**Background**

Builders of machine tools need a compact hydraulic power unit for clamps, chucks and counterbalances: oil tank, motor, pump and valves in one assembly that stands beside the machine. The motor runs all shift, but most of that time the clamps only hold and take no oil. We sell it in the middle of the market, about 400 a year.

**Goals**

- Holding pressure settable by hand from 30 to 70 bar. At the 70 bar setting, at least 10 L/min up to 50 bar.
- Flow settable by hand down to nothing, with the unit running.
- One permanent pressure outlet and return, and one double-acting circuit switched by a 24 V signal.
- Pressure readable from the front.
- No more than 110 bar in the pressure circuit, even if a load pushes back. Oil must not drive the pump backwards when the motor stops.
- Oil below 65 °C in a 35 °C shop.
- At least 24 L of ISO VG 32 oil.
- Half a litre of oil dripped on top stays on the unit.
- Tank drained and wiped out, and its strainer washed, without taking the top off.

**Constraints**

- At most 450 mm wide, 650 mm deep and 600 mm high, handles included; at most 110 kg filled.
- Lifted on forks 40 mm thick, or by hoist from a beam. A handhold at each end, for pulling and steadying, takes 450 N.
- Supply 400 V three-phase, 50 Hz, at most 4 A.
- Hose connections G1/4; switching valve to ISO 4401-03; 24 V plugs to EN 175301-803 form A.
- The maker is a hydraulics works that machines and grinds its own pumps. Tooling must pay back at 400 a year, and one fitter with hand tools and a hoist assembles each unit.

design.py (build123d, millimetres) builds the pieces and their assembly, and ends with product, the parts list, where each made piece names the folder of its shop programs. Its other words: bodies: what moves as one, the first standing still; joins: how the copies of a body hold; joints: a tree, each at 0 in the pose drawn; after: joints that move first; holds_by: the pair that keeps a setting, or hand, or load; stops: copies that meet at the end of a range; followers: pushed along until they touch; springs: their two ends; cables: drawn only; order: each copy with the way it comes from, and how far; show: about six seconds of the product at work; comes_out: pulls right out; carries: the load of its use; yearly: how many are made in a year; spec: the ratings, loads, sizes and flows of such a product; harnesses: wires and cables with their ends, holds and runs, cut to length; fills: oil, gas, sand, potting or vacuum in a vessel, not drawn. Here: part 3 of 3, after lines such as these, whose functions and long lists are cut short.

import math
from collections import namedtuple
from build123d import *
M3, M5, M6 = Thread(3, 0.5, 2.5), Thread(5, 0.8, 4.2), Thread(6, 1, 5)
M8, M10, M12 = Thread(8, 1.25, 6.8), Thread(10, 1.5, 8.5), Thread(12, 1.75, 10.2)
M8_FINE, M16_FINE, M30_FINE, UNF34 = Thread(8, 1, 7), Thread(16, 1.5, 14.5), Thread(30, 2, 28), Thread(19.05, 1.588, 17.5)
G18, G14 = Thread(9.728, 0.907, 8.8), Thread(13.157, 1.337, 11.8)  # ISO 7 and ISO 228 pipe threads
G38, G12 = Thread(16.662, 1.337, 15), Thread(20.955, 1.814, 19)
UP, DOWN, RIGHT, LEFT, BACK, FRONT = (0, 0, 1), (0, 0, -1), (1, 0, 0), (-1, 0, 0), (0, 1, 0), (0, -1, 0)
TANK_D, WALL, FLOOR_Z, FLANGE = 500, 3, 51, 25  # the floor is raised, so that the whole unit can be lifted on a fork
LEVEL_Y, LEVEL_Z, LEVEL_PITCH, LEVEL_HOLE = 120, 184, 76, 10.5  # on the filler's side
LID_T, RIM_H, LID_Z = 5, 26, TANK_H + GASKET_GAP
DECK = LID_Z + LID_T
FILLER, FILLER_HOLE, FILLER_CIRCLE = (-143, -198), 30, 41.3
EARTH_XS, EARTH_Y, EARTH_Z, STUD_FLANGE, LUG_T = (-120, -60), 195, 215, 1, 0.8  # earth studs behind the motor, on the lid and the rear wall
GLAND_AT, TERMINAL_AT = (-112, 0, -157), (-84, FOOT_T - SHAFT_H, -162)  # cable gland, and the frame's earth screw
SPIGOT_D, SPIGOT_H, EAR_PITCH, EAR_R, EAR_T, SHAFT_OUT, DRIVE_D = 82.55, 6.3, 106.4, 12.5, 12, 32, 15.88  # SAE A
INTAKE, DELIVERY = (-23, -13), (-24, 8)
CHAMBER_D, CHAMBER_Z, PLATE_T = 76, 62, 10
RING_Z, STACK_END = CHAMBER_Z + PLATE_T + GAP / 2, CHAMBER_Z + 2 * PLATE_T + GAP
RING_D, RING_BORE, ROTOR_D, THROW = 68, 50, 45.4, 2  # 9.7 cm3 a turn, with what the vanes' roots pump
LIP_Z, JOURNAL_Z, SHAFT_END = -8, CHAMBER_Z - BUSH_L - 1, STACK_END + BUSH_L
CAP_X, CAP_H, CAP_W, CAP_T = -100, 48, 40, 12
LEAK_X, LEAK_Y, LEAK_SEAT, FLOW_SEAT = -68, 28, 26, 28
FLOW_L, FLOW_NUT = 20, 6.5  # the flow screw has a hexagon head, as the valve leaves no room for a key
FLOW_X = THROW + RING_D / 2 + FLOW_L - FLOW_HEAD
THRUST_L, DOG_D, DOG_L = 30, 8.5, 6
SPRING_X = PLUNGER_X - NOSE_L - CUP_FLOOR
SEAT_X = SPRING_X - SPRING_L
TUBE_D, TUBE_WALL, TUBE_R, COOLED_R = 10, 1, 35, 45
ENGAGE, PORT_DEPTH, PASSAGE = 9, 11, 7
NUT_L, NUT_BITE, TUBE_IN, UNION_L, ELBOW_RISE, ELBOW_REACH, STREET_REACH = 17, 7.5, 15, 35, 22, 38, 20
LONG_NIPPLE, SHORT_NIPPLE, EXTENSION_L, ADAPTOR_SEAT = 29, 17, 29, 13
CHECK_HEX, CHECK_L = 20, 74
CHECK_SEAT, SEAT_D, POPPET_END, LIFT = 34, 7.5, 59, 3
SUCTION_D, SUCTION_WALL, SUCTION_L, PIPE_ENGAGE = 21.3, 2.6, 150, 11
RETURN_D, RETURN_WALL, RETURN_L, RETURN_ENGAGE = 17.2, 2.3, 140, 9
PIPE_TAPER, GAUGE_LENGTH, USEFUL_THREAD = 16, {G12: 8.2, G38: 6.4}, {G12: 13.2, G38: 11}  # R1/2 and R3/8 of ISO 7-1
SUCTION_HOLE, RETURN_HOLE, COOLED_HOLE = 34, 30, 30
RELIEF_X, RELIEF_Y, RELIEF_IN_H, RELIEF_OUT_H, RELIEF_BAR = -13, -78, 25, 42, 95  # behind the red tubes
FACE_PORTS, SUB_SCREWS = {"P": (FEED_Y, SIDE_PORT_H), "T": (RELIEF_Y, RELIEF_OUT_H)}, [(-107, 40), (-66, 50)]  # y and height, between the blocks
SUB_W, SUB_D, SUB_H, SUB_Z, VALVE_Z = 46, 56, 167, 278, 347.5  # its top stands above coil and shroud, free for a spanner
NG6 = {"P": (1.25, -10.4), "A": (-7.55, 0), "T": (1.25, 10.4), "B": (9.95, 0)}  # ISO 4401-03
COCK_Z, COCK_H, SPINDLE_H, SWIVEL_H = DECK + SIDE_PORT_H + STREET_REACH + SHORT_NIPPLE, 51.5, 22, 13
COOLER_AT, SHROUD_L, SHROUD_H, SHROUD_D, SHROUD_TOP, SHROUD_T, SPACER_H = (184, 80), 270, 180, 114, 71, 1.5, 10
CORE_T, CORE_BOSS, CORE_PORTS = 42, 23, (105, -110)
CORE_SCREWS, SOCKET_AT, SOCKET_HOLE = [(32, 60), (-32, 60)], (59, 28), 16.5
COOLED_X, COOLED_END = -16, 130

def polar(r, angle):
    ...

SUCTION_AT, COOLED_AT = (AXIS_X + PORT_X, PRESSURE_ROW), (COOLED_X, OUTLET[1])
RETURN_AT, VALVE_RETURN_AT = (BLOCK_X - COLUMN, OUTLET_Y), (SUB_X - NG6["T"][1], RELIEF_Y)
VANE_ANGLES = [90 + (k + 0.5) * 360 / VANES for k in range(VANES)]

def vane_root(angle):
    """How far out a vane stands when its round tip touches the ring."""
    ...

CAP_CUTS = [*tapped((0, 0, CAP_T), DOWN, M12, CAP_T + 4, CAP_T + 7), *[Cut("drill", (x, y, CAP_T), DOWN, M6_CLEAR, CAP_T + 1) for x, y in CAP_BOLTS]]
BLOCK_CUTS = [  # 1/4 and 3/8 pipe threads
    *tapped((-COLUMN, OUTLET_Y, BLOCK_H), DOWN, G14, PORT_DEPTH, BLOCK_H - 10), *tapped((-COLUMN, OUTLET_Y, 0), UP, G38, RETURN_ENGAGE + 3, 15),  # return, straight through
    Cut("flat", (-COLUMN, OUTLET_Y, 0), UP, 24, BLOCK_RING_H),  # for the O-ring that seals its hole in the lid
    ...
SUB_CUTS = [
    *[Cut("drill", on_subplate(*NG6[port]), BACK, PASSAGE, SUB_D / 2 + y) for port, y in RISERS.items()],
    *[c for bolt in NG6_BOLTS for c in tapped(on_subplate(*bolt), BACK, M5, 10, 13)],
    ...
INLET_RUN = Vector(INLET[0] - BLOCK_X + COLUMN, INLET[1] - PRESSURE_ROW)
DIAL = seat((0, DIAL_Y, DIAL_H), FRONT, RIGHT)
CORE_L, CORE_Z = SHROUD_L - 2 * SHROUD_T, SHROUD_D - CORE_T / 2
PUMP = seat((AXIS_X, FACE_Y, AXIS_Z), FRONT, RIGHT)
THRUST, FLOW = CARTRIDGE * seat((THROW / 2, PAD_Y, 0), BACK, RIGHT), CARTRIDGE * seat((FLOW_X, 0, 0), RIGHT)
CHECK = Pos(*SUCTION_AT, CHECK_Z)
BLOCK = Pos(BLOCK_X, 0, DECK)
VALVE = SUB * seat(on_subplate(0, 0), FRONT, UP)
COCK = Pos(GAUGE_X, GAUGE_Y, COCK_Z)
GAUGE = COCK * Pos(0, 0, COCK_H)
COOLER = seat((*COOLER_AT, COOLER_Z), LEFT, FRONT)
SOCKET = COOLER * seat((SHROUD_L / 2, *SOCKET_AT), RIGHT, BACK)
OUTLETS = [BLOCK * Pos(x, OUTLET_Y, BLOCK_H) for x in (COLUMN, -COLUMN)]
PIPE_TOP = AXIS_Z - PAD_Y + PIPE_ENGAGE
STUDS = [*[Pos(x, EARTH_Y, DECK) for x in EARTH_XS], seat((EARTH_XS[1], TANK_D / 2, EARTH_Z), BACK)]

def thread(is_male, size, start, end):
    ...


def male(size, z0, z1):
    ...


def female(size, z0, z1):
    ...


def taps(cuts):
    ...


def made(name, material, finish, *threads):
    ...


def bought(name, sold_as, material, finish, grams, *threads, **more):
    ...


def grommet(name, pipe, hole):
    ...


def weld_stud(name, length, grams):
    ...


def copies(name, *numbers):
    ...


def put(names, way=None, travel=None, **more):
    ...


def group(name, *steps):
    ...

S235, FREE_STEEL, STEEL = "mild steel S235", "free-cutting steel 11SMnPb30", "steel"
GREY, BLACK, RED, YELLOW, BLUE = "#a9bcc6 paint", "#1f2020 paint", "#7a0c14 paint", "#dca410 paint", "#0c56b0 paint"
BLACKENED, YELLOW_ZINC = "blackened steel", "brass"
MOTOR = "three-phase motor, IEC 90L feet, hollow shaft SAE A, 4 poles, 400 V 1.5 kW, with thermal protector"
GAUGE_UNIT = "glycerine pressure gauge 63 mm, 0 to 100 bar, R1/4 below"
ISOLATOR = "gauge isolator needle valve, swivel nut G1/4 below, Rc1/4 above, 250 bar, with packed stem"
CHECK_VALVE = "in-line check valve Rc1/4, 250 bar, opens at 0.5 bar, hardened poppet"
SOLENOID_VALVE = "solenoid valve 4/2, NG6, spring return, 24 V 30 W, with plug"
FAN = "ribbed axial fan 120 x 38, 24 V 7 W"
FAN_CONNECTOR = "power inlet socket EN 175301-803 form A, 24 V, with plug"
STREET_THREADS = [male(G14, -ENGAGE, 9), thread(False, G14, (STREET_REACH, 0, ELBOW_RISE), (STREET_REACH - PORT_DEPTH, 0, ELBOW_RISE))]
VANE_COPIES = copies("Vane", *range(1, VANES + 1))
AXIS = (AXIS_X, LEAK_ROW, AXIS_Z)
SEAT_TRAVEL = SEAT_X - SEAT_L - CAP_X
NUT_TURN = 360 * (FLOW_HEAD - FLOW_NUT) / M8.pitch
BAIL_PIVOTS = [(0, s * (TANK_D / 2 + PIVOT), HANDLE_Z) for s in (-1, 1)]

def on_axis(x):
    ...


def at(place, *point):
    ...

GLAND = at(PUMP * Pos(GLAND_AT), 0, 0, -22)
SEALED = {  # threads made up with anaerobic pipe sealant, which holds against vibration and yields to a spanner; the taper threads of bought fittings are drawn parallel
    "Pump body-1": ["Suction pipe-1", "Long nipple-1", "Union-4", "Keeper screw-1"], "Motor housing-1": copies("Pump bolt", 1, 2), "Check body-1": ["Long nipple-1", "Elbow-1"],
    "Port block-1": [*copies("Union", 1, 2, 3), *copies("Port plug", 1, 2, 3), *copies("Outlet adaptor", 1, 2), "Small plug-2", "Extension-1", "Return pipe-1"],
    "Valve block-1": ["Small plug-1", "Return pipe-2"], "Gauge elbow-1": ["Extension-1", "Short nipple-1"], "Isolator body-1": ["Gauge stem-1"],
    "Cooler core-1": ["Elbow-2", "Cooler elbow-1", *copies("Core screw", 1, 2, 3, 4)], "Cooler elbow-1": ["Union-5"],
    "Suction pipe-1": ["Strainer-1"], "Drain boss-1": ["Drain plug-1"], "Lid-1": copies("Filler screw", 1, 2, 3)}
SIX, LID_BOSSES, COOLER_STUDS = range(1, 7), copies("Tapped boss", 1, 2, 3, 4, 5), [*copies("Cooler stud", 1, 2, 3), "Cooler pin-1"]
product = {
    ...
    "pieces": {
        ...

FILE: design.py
        **made("Spring cap", S235, BLACK, *taps(CAP_CUTS)),
        **made("Port block", S235, BLACKENED, *taps(BLOCK_CUTS)), **made("Valve block", S235, "zinc steel", *taps(SUB_CUTS)),
        **made("Suction pipe", S235, YELLOW, male(G12, 0, -USEFUL_THREAD[G12]), male(G12, -SUCTION_L, USEFUL_THREAD[G12] - SUCTION_L)),
        **made("Return pipe", S235, BLACKENED, male(G38, 0, -USEFUL_THREAD[G38])),
        **made("Pressure tube", S235, RED), **made("Drain tube", S235, RED), **made("Cooler inlet tube", S235, RED), **made("Cooler outlet tube", S235, YELLOW),
        **made("Shroud", "steel DC01", BLUE),
        **bought("Motor housing", MOTOR, "aluminium", BLACK, 11500, *[thread(False, M10, (0, s * EAR_PITCH / 2, 0), (0, s * EAR_PITCH / 2, -20)) for s in (-1, 1)]),
        **bought("Terminal cover", MOTOR, "aluminium", BLACK, 200), **bought("Motor cowl", MOTOR, STEEL, BLACK, 700), **bought("Motor shaft", MOTOR, STEEL, STEEL, 4900),
        **bought("Gauge stem", GAUGE_UNIT, "brass", "brass", 45, male(G14, 0, -11)), **bought("Gauge case", GAUGE_UNIT, "stainless steel", "stainless steel", 150),
        **bought("Gauge dial", GAUGE_UNIT, "aluminium", "white paint", 4), **bought("Gauge pointer", GAUGE_UNIT, "aluminium", "black paint", 0.2),
        **bought("Gauge window", GAUGE_UNIT, "PC", "clear", 7), **bought("Gauge marker", "clip-on marker for a 63 mm gauge", "PA6", "#f03018 plastic", 0.3, flexible=True),
        **bought("Check body", CHECK_VALVE, STEEL, BLACKENED, 135, female(G14, 0, PORT_DEPTH), female(G14, CHECK_L, CHECK_L - PORT_DEPTH + 1)), **bought("Poppet", CHECK_VALVE, STEEL, STEEL, 11),
        **bought("Relief valve", f"cartridge valve size 8, relief, 3/4-16 UNF, 20 L/min, set to {RELIEF_BAR} bar", STEEL, BLACKENED, 160, male(UNF34, -13, -3)),
        **bought("Isolator body", ISOLATOR, STEEL, BLACKENED, 160, female(G14, COCK_H, COCK_H - 14), thread(False, M8_FINE, (0, -27, SPINDLE_H), (0, 0, SPINDLE_H))),
        **bought("Swivel nut", ISOLATOR, STEEL, BLACKENED, 18, female(G14, 0, PORT_DEPTH)),
        **bought("Handwheel", ISOLATOR, STEEL, "chrome", 80, male(M8_FINE, 8, 31)),
        **bought("Valve body", SOLENOID_VALVE, "cast iron", "#b8babc paint", 1100, female(M3, 46, 39)), **bought("Valve coil", SOLENOID_VALVE, "copper", "black plastic", 350),
        **bought("Valve plug", SOLENOID_VALVE, "PA6", "#8d8f8c plastic", 25, male(M3, -5, 0)),
        **bought("Cooler core", "air-oil cooler core 267 x 173 x 42, Rc1/4, 10 bar", "aluminium", BLACK, 1500,
                 *[thread(False, G14, (x, SHROUD_H / 2 + CORE_BOSS, CORE_Z), (x, SHROUD_H / 2 + CORE_BOSS - PORT_DEPTH, CORE_Z)) for x in CORE_PORTS],
                 *[thread(False, M6, (s * CORE_L / 2, y, z), (s * (CORE_L / 2 - 7), y, z)) for s in (-1, 1) for y, z in CORE_SCREWS]),
        **bought("Fan frame", FAN, "PBT-GF30", "black plastic", 150), **bought("Fan rotor", FAN, "PBT-GF30", "black plastic", 110),
        **bought("Fan socket", FAN_CONNECTOR, "PA6", "black plastic", 10, male(M16_FINE, 0, -12), female(M3, 4, -3)), **bought("Fan plug", FAN_CONNECTOR, "PA6", "#8d8f8c plastic", 25, male(M3, -5, 0)),
        **bought("Filler neck", "filler neck, flange 52, with basket", STEEL, "zinc steel", 90, male(M30_FINE, 22, 3)), **bought("Filler cap", "breather cap M30 x 2 with air filter", STEEL, "chrome", 80, female(M30_FINE, 10, 22)),
        **bought("Filler gasket", "flat gasket for a filler flange 52, 1.5 thick, NBR", "rubber NBR", "black rubber", 2.5),
        **bought("Strainer", "suction strainer Rc1/2, 150 micron, 25 L/min", "stainless steel", "stainless steel", 160, female(G12, 0, -15)),
        **bought("Level gauge", "oil level gauge 76 mm centres, M10", "PA6", "black plastic", 130, *[thread(True, M10, (0, s * LEVEL_PITCH / 2, 0), (0, s * LEVEL_PITCH / 2, -21)) for s in (-1, 1)]),
        **bought("Union", "straight stud fitting ISO 8434-1, 10L, R1/4", STEEL, BLACKENED, 40, male(G14, -ENGAGE, 5), male(M16_FINE, UNION_L - NUT_BITE, 14)),
        **bought("Elbow", "stud elbow ISO 8434-1, 10L, R1/4", STEEL, BLACKENED, 65, male(G14, -ENGAGE, 9), thread(True, M16_FINE, (ELBOW_REACH - NUT_BITE, 0, ELBOW_RISE), (17, 0, ELBOW_RISE))),
        **bought("Tube nut", "tube nut with cutting ring ISO 8434-1, 10L, M16 x 1.5", STEEL, BLACKENED, 22, female(M16_FINE, -NUT_L, -NUT_BITE)),
        **bought("Gauge elbow", "street elbow R1/4, Rc1/4", STEEL, YELLOW_ZINC, 64, *STREET_THREADS), **bought("Cooler elbow", "street elbow R1/4, Rc1/4", STEEL, BLACKENED, 64, *STREET_THREADS),
        **bought("Long nipple", "hexagon nipple R1/4 x 47", STEEL, YELLOW_ZINC, 45, male(G14, -ENGAGE, 5), male(G14, LONG_NIPPLE + ENGAGE, LONG_NIPPLE - 5)),
        **bought("Short nipple", "hexagon nipple R1/4, G1/4 x 35, with sealing face", STEEL, "zinc steel", 30, male(G14, -ENGAGE, 5), male(G14, SHORT_NIPPLE + ENGAGE, SHORT_NIPPLE - 5)),
        **bought("Extension", "extension adaptor, taper threads R1/4, Rc1/4", STEEL, YELLOW_ZINC, 41, male(G14, -ENGAGE, 5), female(G14, EXTENSION_L, EXTENSION_L - PORT_DEPTH)),
        **bought("Outlet adaptor", "hose adaptor R1/4, G1/4", STEEL, YELLOW_ZINC, 33, male(G14, -ENGAGE, 5), male(G14, ADAPTOR_SEAT + 12, ADAPTOR_SEAT)),
        **bought("Outlet cap", "blanking cap G1/4", STEEL, "zinc steel", 17, female(G14, 0, 9)),
        **bought("Drain plug", "taper screw plug DIN906 R1/2, steel, hexagon socket 10", STEEL, GREY, 24, male(G12, -10, 0)),
        **bought("Port plug", "taper screw plug DIN906 R1/4, steel, hexagon socket 7", STEEL, "zinc steel", 9, male(G14, -10, 0)),
        **bought("Blanking plug", "blanking plug G1/4 with captive nitrile seal, hexagon socket 6", STEEL, "zinc steel", 14, male(G14, -9, 0)),
        **bought("Small plug", "taper screw plug DIN906 R1/8, steel, hexagon socket 5", STEEL, "zinc steel", 4, male(G18, -8, 0)),
        **grommet("Suction grommet", SUCTION_D, SUCTION_HOLE), **grommet("Tube grommet", TUBE_D, COOLED_HOLE), **grommet("Return grommet", RETURN_D, RETURN_HOLE),
        **bought("Bush", "wrapped composite bush 20 x 23 x 25", "steel, bronze and PTFE", "tin-plated steel", 19),
        **bought("Shaft seal", "rotary shaft seal 16 x 30 x 7, type A, nbr", "rubber NBR", "black rubber", 6),
        **bought("Drive key", "parallel key DIN 6885 A 4 x 4 x 20", "steel C45", STEEL, 2.4),
        **bought("Thrust screw", "dog point set screw ISO 4028 M12 x 30, 45H", STEEL, BLACKENED, 21, male(M12, DOG_L - THRUST_L, 0)),
        **bought("Copper ring", "flat sealing ring DIN 7603 12 x 16 x 1.5, copper, for M12", "copper", "copper", 1.1),
        **bought("Cap nut", "hexagon cap nut DIN 917 M12", STEEL, BLACKENED, 27, female(M12, 0, 13)),
        **bought("Sealing nut", "sealing locknut M8, 6.5 high, with polyamide ring", STEEL, BLACKENED, 5, female(M8, 0, FLOW_NUT)),
        **bought("Drive rivet", "round head knurled drive rivet 2 x 4.5", STEEL, YELLOW_ZINC, 0.2),
        **bought("Bonded seal M8", "bonded seal M8, 8.7 x 14 x 1, nitrile, 400 bar", STEEL, "zinc steel", 0.55),
        **bought("Gasket stop", "spacer washer 8.4 x 15 x 2", STEEL, "zinc steel", 1.9),
        **weld_stud("Earth stud", 12, 2.3), **weld_stud("Hatch stud", 20, 3.7), **weld_stud("Cooler stud", 20, 3.7),
        **bought("Cooler pin", "weld pin 6 x 20, ISO 13918 UT, unthreaded, steel 4.8, copper plated", S235, "copper", 4.5),
        **bought("Foot bolt", "hexagon head weld bolt M8 x 30, steel 4.8, uncoated", S235, STEEL, 16, male(M8, -30, 0)),
        **bought("Spacer", "aluminium round spacer M8 x 10, unthreaded, outside 14", "aluminium", "aluminium", 2.7),
        **{name: {"bought": standard} for name, standard in {
            "Washer M8": "ISO7089 M8", "Washer M10": "ISO7089 M10", "Screw M8x16": "ISO4762 M8x16", "Filler screw": "ISO7045 M5x10", "Level gauge nut": "ISO4035 M10",
            "Foot nut": "ISO7040 M8", "Earth nut": "ISO7040 M6", "Hatch nut": "ISO7040 M6", "Cooler nut": "ISO7040 M6", "Pump bolt": "ISO4017 M10x30", "Dowel": "ISO2338 5x10",
            "Keeper screw": "ISO4026 M6x10", "Screw M8x65": "ISO4762 M8x65", "Block screw": "ISO4762 M6x55", "Valve screw": "ISO4762 M5x45",
            "Cover O-ring": "ORING 72x2", "Seat O-ring": "ORING 25x2.5", "Delivery O-ring": "ORING 12.5x1.8", "Face O-ring": "ORING 9x1.8", "Block O-ring": "ORING 20x2",
            "Core screw": "ISO7045 M6x10", "Fan screw": "ISO7045 M4x45", "Fan nut": "ISO10511 M4", "Socket nut": "ISO4035 M16x1.5"}.items()},
        **{name: {"bought": standard, "finish": BLACKENED} for name, standard in {
            "Cover screw": "ISO4762 M8x25", "Cap screw": "ISO4762 M6x20", "Pressure screw": "ISO4026 M12x40", "Locknut": "ISO4032 M12", "Flow screw": "ISO4017 M8x20"}.items()}},
    "bodies": {
        "frame": ["Trough-1"],
        "rotor": ["Motor shaft-1", "Rotor shaft-1", "Drive key-1"],
        **{vane: [vane] for vane in VANE_COPIES},
        "ring": ["Cam ring-1"], "plunger": ["Plunger-1"], "spring seat": ["Spring seat-1", "Seat O-ring-1"], "pressure screw": ["Pressure screw-1"], "locknut": ["Locknut-1"],
        "flow screw": ["Flow screw-1"], "sealing nut": ["Sealing nut-1"], "thrust screw": ["Thrust screw-1"], "cap nut": ["Cap nut-1"],
        "poppet": ["Poppet-1"], "handwheel": ["Handwheel-1"], "pointer": ["Gauge pointer-1"], "fan": ["Fan rotor-1"], "filler cap": ["Filler cap-1"],
        "front bail": ["Bail-1"], "rear bail": ["Bail-2"]},
    "joins": [
        *[[f"End wall-{n}", other, "weld"] for n in (1, 2) for other in ("Trough-1", f"Flange bar-{n}", f"Handle plate-{n}")],  # MIG seams; the handle plates are spot welded beside their embosses
        *[["Trough-1", other, "weld"] for other in ("Baffle-1", "Drain boss-1", "Flange bar-1", "Flange bar-2", *copies("Hatch stud", *SIX))],
        *[["Lid-1", other, "weld"] for other in copies("Foot bolt", 1, 2, 3, 4) + LID_BOSSES],  # all round, oil-tight
        *[["Lid-1", other, "weld"] for other in copies("Lid end", 1, 2) + copies("Earth stud", 1, 2) + COOLER_STUDS], ["End wall-2", "Earth stud-3", "weld"],
        *[[part, "Pump body-1", "press"] for part in ("Bush-1", "Shaft seal-1", "Dowel-1")],  # bushes and seal come oversize, and are drawn as fitted
        *[[part, "Pump cover-1", "press"] for part in ("Bush-2", "Dowel-2", *copies("Drive rivet", 1, 2, 3))],
        *[[grommet, "Lid-1", "snap"] for grommet in ("Suction grommet-1", "Tube grommet-1", "Return grommet-1")],
        *[[screwed, into, "glue"] for into, parts in SEALED.items() for screwed in parts],
        ["Gauge window-1", "Gauge case-1", "crimp"], ["Gauge marker-1", "Gauge case-1", "snap"],
        *[[f"Tube nut-{n}", f"{tube} tube-1", "crimp"]
          for n, tube in enumerate(("Pressure", "Cooler inlet", "Drain", "Drain", "Cooler outlet", "Pressure", "Cooler inlet"), 1)]],
    "joints": [
        {"name": "rotor", "type": "hinge", "on": "frame", "moves": "rotor", "at": AXIS, "axis": FRONT},
        *[{"name": vane, "type": "slide", "on": "rotor", "moves": vane, "at": AXIS, "axis": (polar(1, a)[0], 0, polar(1, a)[1]),
           "range": [vane_root(180) - 0.1 - vane_root(a), vane_root(0) + 0.1 - vane_root(a)], "holds_by": "load"} for vane, a in zip(VANE_COPIES, VANE_ANGLES)],
        {"name": "ring", "type": "slide", "on": "frame", "moves": "ring", "at": AXIS, "axis": LEFT, "range": [0, THROW], "holds_by": "load"},  # no stop at the centre: delivery ends there, and with it the push
        {"name": "plunger", "type": "slide", "on": "frame", "moves": "plunger", "at": AXIS, "axis": LEFT, "range": [0, THROW]},  # with the flow screw out, ring and plunger go 0.2 further
        {"name": "pressure", "type": "screw", "on": "frame", "moves": "pressure screw", "at": on_axis(CAP_X), "axis": LEFT, "pitch": M12.pitch,
         "range": [0, 18 * 360], "comes_out": True, "after": {"locknut": 400}, "holds_by": ["Locknut-1", "Spring cap-1"]},
        {"name": "locknut", "type": "screw", "on": "pressure screw", "moves": "locknut", "at": on_axis(CAP_X), "axis": LEFT, "pitch": M12.pitch, "range": [0, 13 * 360], "comes_out": True},
        {"name": "flow", "type": "screw", "on": "frame", "moves": "flow screw", "at": on_axis(FLOW_X), "axis": RIGHT, "pitch": M8.pitch,
         "range": [-NUT_TURN, 360], "after": {"sealing nut": NUT_TURN, "ring": THROW}, "holds_by": ["Sealing nut-1", "Pump body-1"]},  # from no delivery to clear of the ring; it can be screwed right out
        {"name": "sealing nut", "type": "screw", "on": "flow screw", "moves": "sealing nut", "at": on_axis(FLOW_X), "axis": RIGHT, "pitch": M8.pitch, "range": [0, NUT_TURN]},
        {"name": "thrust", "type": "screw", "on": "frame", "moves": "thrust screw", "at": at(THRUST, 0, 0, 0), "axis": UP, "pitch": M12.pitch,
         "range": [0, 90], "after": {"cap nut": 2520}, "holds_by": ["Cap nut-1", "Copper ring-1"]},  # set on the test bench; it can be screwed right out
        {"name": "cap nut", "type": "screw", "on": "thrust screw", "moves": "cap nut", "at": at(THRUST, 0, 0, 0), "axis": UP, "pitch": M12.pitch, "range": [0, 2520], "comes_out": True},
        {"name": "spring seat", "type": "slide", "on": "frame", "moves": "spring seat", "at": on_axis(SEAT_X), "axis": LEFT, "range": [0, SEAT_TRAVEL]},
        {"name": "poppet", "type": "slide", "on": "frame", "moves": "poppet", "at": at(CHECK, 0, 0, CHECK_SEAT), "axis": UP, "range": [0, LIFT], "holds_by": "load"},
        {"name": "isolator", "type": "screw", "on": "frame", "moves": "handwheel", "at": at(COCK, 0, 0, SPINDLE_H), "axis": FRONT, "pitch": M8_FINE.pitch, "range": [0, 720],
         "holds_by": ["Handwheel-1", "Isolator body-1"]},
        {"name": "pointer", "type": "hinge", "on": "frame", "moves": "pointer", "at": at(GAUGE * DIAL, 0, 0, 2), "axis": BACK, "range": [0, 270], "holds_by": "load"},
        {"name": "fan", "type": "hinge", "on": "frame", "moves": "fan", "at": at(COOLER, 0, 0, 20), "axis": LEFT},
        {"name": "filler cap", "type": "screw", "on": "frame", "moves": "filler cap", "at": (*FILLER, DECK), "axis": UP, "pitch": M30_FINE.pitch, "range": [0, 2160], "comes_out": True},
        *[{"name": name, "type": "hinge", "on": "frame", "moves": name, "at": pivot, "axis": axis, "range": [0, 90], "holds_by": "hand"}
          for name, pivot, axis in zip(("front bail", "rear bail"), BAIL_PIVOTS, (LEFT, RIGHT))]],
    "stops": [
        {"joint": "ring", "at": 0, "between": ["Cam ring-1", "Flow screw-1"]}, {"joint": "spring seat", "at": SEAT_TRAVEL, "between": ["Spring seat-1", "Spring cap-1"]},
        {"joint": "spring seat", "at": 0, "between": ["Spring seat-1", "Shim ring-1"]},
        {"joint": "poppet", "at": 0, "between": ["Poppet-1", "Check body-1"]}, {"joint": "poppet", "at": LIFT, "between": ["Poppet-1", "Check body-1"]},
        {"joint": "flow", "at": -NUT_TURN, "between": ["Sealing nut-1", "Pump body-1"]},
        {"joint": "sealing nut", "at": NUT_TURN, "between": ["Sealing nut-1", "Flow screw-1"]}, {"joint": "isolator", "at": 0, "between": ["Handwheel-1", "Isolator body-1"]},
        *[{"joint": name, "at": 90, "between": [f"Bail-{n}", f"Handle plate-{n}"]} for n, name in ((1, "front bail"), (2, "rear bail"))]],
    "followers": [
        *[{"joint": vane, "between": [vane, "Cam ring-1"], "toward": 1} for vane in VANE_COPIES],  # pushed out by centrifugal force and the oil under them, not by a spring
        {"joint": "plunger", "between": ["Plunger-1", "Cam ring-1"], "toward": -1},
        {"joint": "spring seat", "between": ["Spring seat-1", "Pressure screw-1"], "toward": 1}],
    "springs": [{"copy": "Pump spring-1", "from": ["plunger", on_axis(SPRING_X)], "to": ["spring seat", on_axis(SEAT_X)]}],
    "order": [
        *[group(name, put(f"Handle plate-{n}"), put(f"Bail-{n}", way, 20), put(f"End wall-{n}", way, 40)) for name, n, way in (("front", 1, BACK), ("rear", 2, FRONT))],
        put("Trough-1"), put("Baffle-1", UP, 200), put("Drain boss-1", LEFT, 20), put(copies("Flange bar", 1, 2), UP, 20), put("@front", FRONT, 40), put("@rear", BACK, 40),
        put("Earth stud-3", BACK, 10), put(copies("Hatch stud", *SIX), LEFT, 20),
        put("Drain plug-1", LEFT, 20), put("Level gauge-1", LEFT, 30), put(copies("Level gauge nut", 1, 2), path=[(40, 0, 0), (0, 0, 130)]),
        put("Hatch gasket-1", LEFT, 25), put("Hatch cover-1", LEFT, 25), put(copies("Hatch nut", *SIX), LEFT, 20), put("Gasket-1", UP, 10), put(copies("Gasket stop", *SIX), UP, 10),
        group("cover", put("Pump cover-1"), put(["Bush-2", "Dowel-2", "Cover O-ring-1"], BACK, 30), put("Side plate-1", BACK, 15),  # grease holds the plate on its dowel
              put("Nameplate-1", FRONT, 10), put(copies("Drive rivet", 1, 2, 3), FRONT, 10)),
        group("seat", put("Spring seat-1"), put("Seat O-ring-1", LEFT, 15)),
        group("pump", put("Pump body-1"), put(["Bush-1", "Dowel-1", "Delivery O-ring-1"], FRONT, 80), put("Port plate-1", FRONT, 55), put("Rotor shaft-1", FRONT, 150), put("Shaft seal-1", BACK, 40),
              put("Spacer ring-1", FRONT, 45), put("Keeper screw-1", DOWN, 40), put("Cam ring-1", FRONT, 55), put(VANE_COPIES, FRONT, 55),
              put("@cover", FRONT, 40), put(copies("Cover screw", 1, 2, 3, 4), FRONT, 40),
              put("Thrust screw-1", UP, 40), group("flow stop", put("Flow screw-1"), put("Sealing nut-1", LEFT, 20)), put("@flow stop", RIGHT, 30),
              put("Copper ring-1", UP, 25), put("Cap nut-1", UP, 25),
              put("Plunger-1", LEFT, 80), put("Pump spring-1", LEFT, 70), put("Shim ring-1", LEFT, 30), put("@seat", LEFT, 30), put("Spring cap-1", LEFT, 10), put(copies("Cap screw", 1, 2, 3, 4), LEFT, 25),
              put("Pressure screw-1", LEFT, 30), put("Locknut-1", LEFT, 30), put("Drive key-1", UP, 70),
              put("Long nipple-1", UP, 30), put(["Check body-1", "Poppet-1"], UP, 20), put("Elbow-1", UP, 20), put("Union-4", UP, 40)),
        group("pressure line", put("Pressure tube-1"), put("Tube nut-1", DOWN, 25), put("Tube nut-6", LEFT, 25)),
        group("inlet line", put("Cooler inlet tube-1"), put("Tube nut-2", DOWN, 25), put("Tube nut-7", tuple(INLET_RUN.normalized()), 25)),
        group("drain line", put("Drain tube-1"), put(copies("Tube nut", 3, 4), DOWN, 25)),
        group("outlet line", put("Cooler outlet tube-1"), put("Tube nut-5", RIGHT, 25)),
        group("drive", put(["Motor housing-1", "Terminal cover-1", "Motor cowl-1", "Motor shaft-1"]), put("@pump", FRONT, 40),
              *[put(f"{name}-{n}", path=[(0, -31, 0), (0, 0, z), (0, -150, 0)]) for n, z in ((1, -60), (2, 60)) for name in ("Washer M10", "Pump bolt")], put("@pressure line", RIGHT, 20)),
        group("gauge", put(["Isolator body-1", "Swivel nut-1", "Handwheel-1"]),
              put([f"Gauge {part}-1" for part in ("stem", "case", "dial", "pointer", "window")], UP, 20), put("Gauge marker-1", FRONT, 20)),
        group("blocks", put("Port block-1"), put(copies("Port plug", 1, 2), BACK, 15), put("Port plug-3", FRONT, 15), put("Small plug-2", LEFT, 15), put("Relief valve-1", UP, 35),
              put([*copies("Union", 1, 2, 3), *copies("Outlet adaptor", 1, 2), "Blanking plug-3"], UP, 15),
              put(copies("Outlet cap", 1, 2), UP, 20), put("Extension-1", LEFT, 15), put("Gauge elbow-1", LEFT, 15), put("Short nipple-1", UP, 15),
              group("subplate", put("Valve block-1"), put(copies("Blanking plug", 1, 2), UP, 15), put("Small plug-1", DOWN, 15), put(copies("Face O-ring", 5, 6), RIGHT, 10),
                    group("valve", put(["Valve body-1", "Valve coil-1", "Valve plug-1"]), put(copies("Face O-ring", 1, 2, 3, 4), BACK, 10)),
                    put("@valve", FRONT, 15), put(copies("Valve screw", 1, 2, 3, 4), FRONT, 50)),
              put("@subplate", path=[(-2, 0, 0), (0, 140, 0)]), put(copies("Block screw", 1, 2), LEFT, 60), put("Block O-ring-1", DOWN, 10)),
        group("cooler", put("Shroud-1"), put(["Fan frame-1", "Fan rotor-1"], LEFT, 120),
              put(copies("Fan screw", 1, 2, 3, 4), RIGHT, 50), put(copies("Fan nut", 1, 2, 3, 4), LEFT, 90),
              put(["Fan socket-1", "Fan plug-1"], FRONT, 25), put("Socket nut-1", path=[(0, 20, 0), (-110, 0, 0)]), put("Cooler core-1", LEFT, 70),
              put(copies("Core screw", 1, 2), FRONT, 15), put(copies("Core screw", 3, 4), BACK, 15), put(["Elbow-2", "Cooler elbow-1"], UP, 15), put("Union-5", LEFT, 15),
              put("@inlet line", tuple(-INLET_RUN.normalized()), 20)),
        group("lid", put("Lid-1"), put("Lid end-1", FRONT, 10), put("Lid end-2", BACK, 10), put(LID_BOSSES[:2] + copies("Foot bolt", 1, 2, 3, 4), DOWN, 35),
              put(LID_BOSSES[2:] + copies("Earth stud", 1, 2) + COOLER_STUDS, UP, 30), put(["Suction grommet-1", "Return grommet-1", "Filler gasket-1"], UP, 35),
              put("Filler neck-1", UP, 100), put(copies("Filler screw", 1, 2, 3), UP, 40), put("Filler cap-1", UP, 30),
              put("@blocks", UP, 40), put(copies("Screw M8x65", 1, 2), UP, 100), put("@drive", UP, 250),
              *[put(copies(name, *numbers), path=[(0, 0, 14.5), (x, 0, 0), (0, 0, 200)])
                for name, numbers, x in (("Washer M8", (1, 2), -100), ("Washer M8", (3, 4), 40), ("Foot nut", (1, 2), -100), ("Foot nut", (3, 4), 40))],
              put(copies("Spacer", 1, 2, 3, 4), UP, 30), put("@cooler", path=[(0, 0, 20), (0, 20, 0), (0, 0, 300)]), put("Cooler nut-1", path=[(0, 0, 20), (40, 0, 0)]), put(copies("Cooler nut", 2, 3), UP, 200),
              put("@outlet line", path=[(-9.8, 0, 0), (0, 0, 400)]), put("Tube grommet-1", DOWN, 140), put("@drain line", UP, 200), put("@gauge", path=[(0, 0, 10), (0, -100, 0)]),
              put(["Suction pipe-1", *copies("Return pipe", 1, 2)], DOWN, 70), put("Strainer-1", DOWN, 30)),
        put("@lid", UP, 200), put(copies("Bonded seal M8", *SIX), UP, 40), put(copies("Screw M8x16", *SIX), UP, 40),
        put(copies("Earth nut", 1, 2), UP, 40), put("Earth nut-3", BACK, 20)],
    "harnesses": [
        {"name": "Motor supply",  # fuses, contactor and overload relay are in the machine's cabinet, whose builder also wires both 24 V plugs; only a tail is drawn
         "ends": {"motor": {"on": "Motor housing-1", "by": "lead", "at": GLAND, "out": BACK},
                  "mains": {"by": "open", "at": (GLAND[0], GLAND[1] + 200, GLAND[2] - 10), "out": FRONT}},
         "runs": [["motor", 203, "mains"]],
         "cables": [{"kind": "4x1.5 oil-resistant cable", "d": 8, "from": "motor", "to": "mains",
                     "cores": [["L1", "1", "1", "brown", 3.5], ["L2", "2", "2", "black", 3.5], ["L3", "3", "3", "grey", 3.5], ["PE", "4", "4", "green-yellow", 0]]}]},
        {"name": "Lid earth", "after": "@lid",
         "ends": {"motor": {"on": "Motor housing-1", "by": "ring M5", "at": at(PUMP, *TERMINAL_AT), "out": BACK, "row": UP},
                  "lid": {"on": "Earth stud-1", "by": "ring M6", "at": at(STUDS[0], 0, 0, STUD_FLANGE), "out": FRONT, "row": UP}},
         "runs": [["motor", 89, "lid"]], "wires": [["PE", "motor.1", "lid.1", "4 mm2 green-yellow"]]},
        {"name": "Tank earth", "after": "@lid",
         "ends": {"lid": {"on": "Earth stud-2", "by": "ring M6", "at": at(STUDS[1], 0, 0, STUD_FLANGE), "out": BACK, "row": UP},
                  "tank": {"on": "Earth stud-3", "by": "ring M6", "at": at(STUDS[2], 0, 0, STUD_FLANGE), "out": UP, "row": BACK}},
         "runs": [["lid", 125, (EARTH_XS[1], TANK_D / 2, LID_Z + RIM_H + 10), "tank"]], "wires": [["PE", "lid.1", "tank.1", "4 mm2 green-yellow"]]},
        {"name": "Fan leads", "after": "Socket nut-1",
         "ends": {"fan": {"on": "Fan frame-1", "by": "lead", "at": at(COOLER, 60, 40, 4), "out": FRONT},
                  "socket": {"on": "Fan socket-1", "by": "solder", "at": at(SOCKET, 0, 0, -18), "out": BACK, "row": UP, "pitch": 6}},
         "runs": [["fan", 75, "socket"]],
         "wires": [["+24V", "socket.1", "fan.1", "AWG24 red", 0.3], ["0V", "socket.2", "fan.2", "AWG24 black", 0.3]]}],
    "spec": {
        "volts": 400, "watts": 1500, "size": [402, 521, 528], "grams": 91000,  # with its oil
        "mates": [["Pump body-1", "SAE A pump"], ["Lid-1", "IEC 90L base"], ["Valve block-1", "NG6 subplate"], ["Valve block-1", "G1/4 port"],
                  ["Outlet adaptor-1", "G1/4 male"], ["Outlet adaptor-2", "G1/4 male"], ["Drain boss-1", "G1/2 port"]],
        "loads": [*[{"in": copy, "bar": RELIEF_BAR} for copy in ("Pump body-1", "Check body-1", "Pressure tube-1", "Port block-1", "Valve block-1")], {"joint": "rotor", "newton_metres": 12}],
        "flows": [
            {"of": "mineral oil", "bar": 0.3, "in": (*SUCTION_AT, PIPE_TOP - SUCTION_L + 3), "out": at(PUMP, *INTAKE, CHAMBER_Z - 2), "bore": 12},
            {"of": "mineral oil", "bar": 70, "in": at(PUMP, *DELIVERY, CHAMBER_Z - 2), "out": at(OUTLETS[0], 0, 0, ADAPTOR_SEAT), "open": {"poppet": LIFT}, "shut": {"poppet": 0}, "bore": 5},
            {"of": "mineral oil", "bar": 1, "in": at(OUTLETS[1], 0, 0, ADAPTOR_SEAT), "out": (*RETURN_AT, DECK - RETURN_L + 30), "bore": 7},
            {"of": "mineral oil", "bar": 70, "in": at(OUTLETS[0], 0, 0, ADAPTOR_SEAT), "out": at(BLOCK, RELIEF_X, RELIEF_Y, RELIEF_IN_H), "bore": 5},
            {"of": "mineral oil", "bar": 70, "in": at(OUTLETS[0], 0, 0, ADAPTOR_SEAT), "out": at(VALVE, *NG6["P"], 5), "bore": 5},
            {"of": "mineral oil", "bar": 1, "in": at(BLOCK, RELIEF_X - 12, *FACE_PORTS["T"]), "out": (*VALVE_RETURN_AT, SUB_Z - RETURN_L + 30), "bore": 5},
            *[{"of": "mineral oil", "bar": 0.5, "in": at(PUMP, *place), "out": at(PUMP, LEAK_X, LEAK_Y - 12, RING_Z), "bore": 1}
              for place in ((0, 0, SHAFT_END + 1), (0, 11, 8))],  # from behind the cover's bush, and from behind the shaft seal
            {"of": "mineral oil", "bar": 0.5, "in": at(PUMP, LEAK_X, LEAK_Y - 12, RING_Z), "out": (*COOLED_AT, COOLED_END + 5), "bore": 3}]},
    "fills": [{"in": "Trough-1", "of": "mineral oil", "litres": 28}],
    "carries": [{"on": [bail], "newtons": 450, "way": UP} for bail in copies("Bail", 1, 2)],  # the heavier end of the filled unit, with the bail raised to its stop
    "show": [
        {"move": {"isolator": 720}, "seconds": 1},
        {"move": {"rotor": 720, "fan": 1440, "poppet": LIFT, "pointer": 155}, "seconds": 2, "steady": True},
        {"move": {"rotor": 1260, "fan": 2520, "ring": THROW, "poppet": 0, "pointer": 190}, "seconds": 1.5, "steady": True},
        {"move": {"front bail": 90, "rear bail": 90, "ring": 0, "pointer": 0}, "seconds": 1.5}],
}
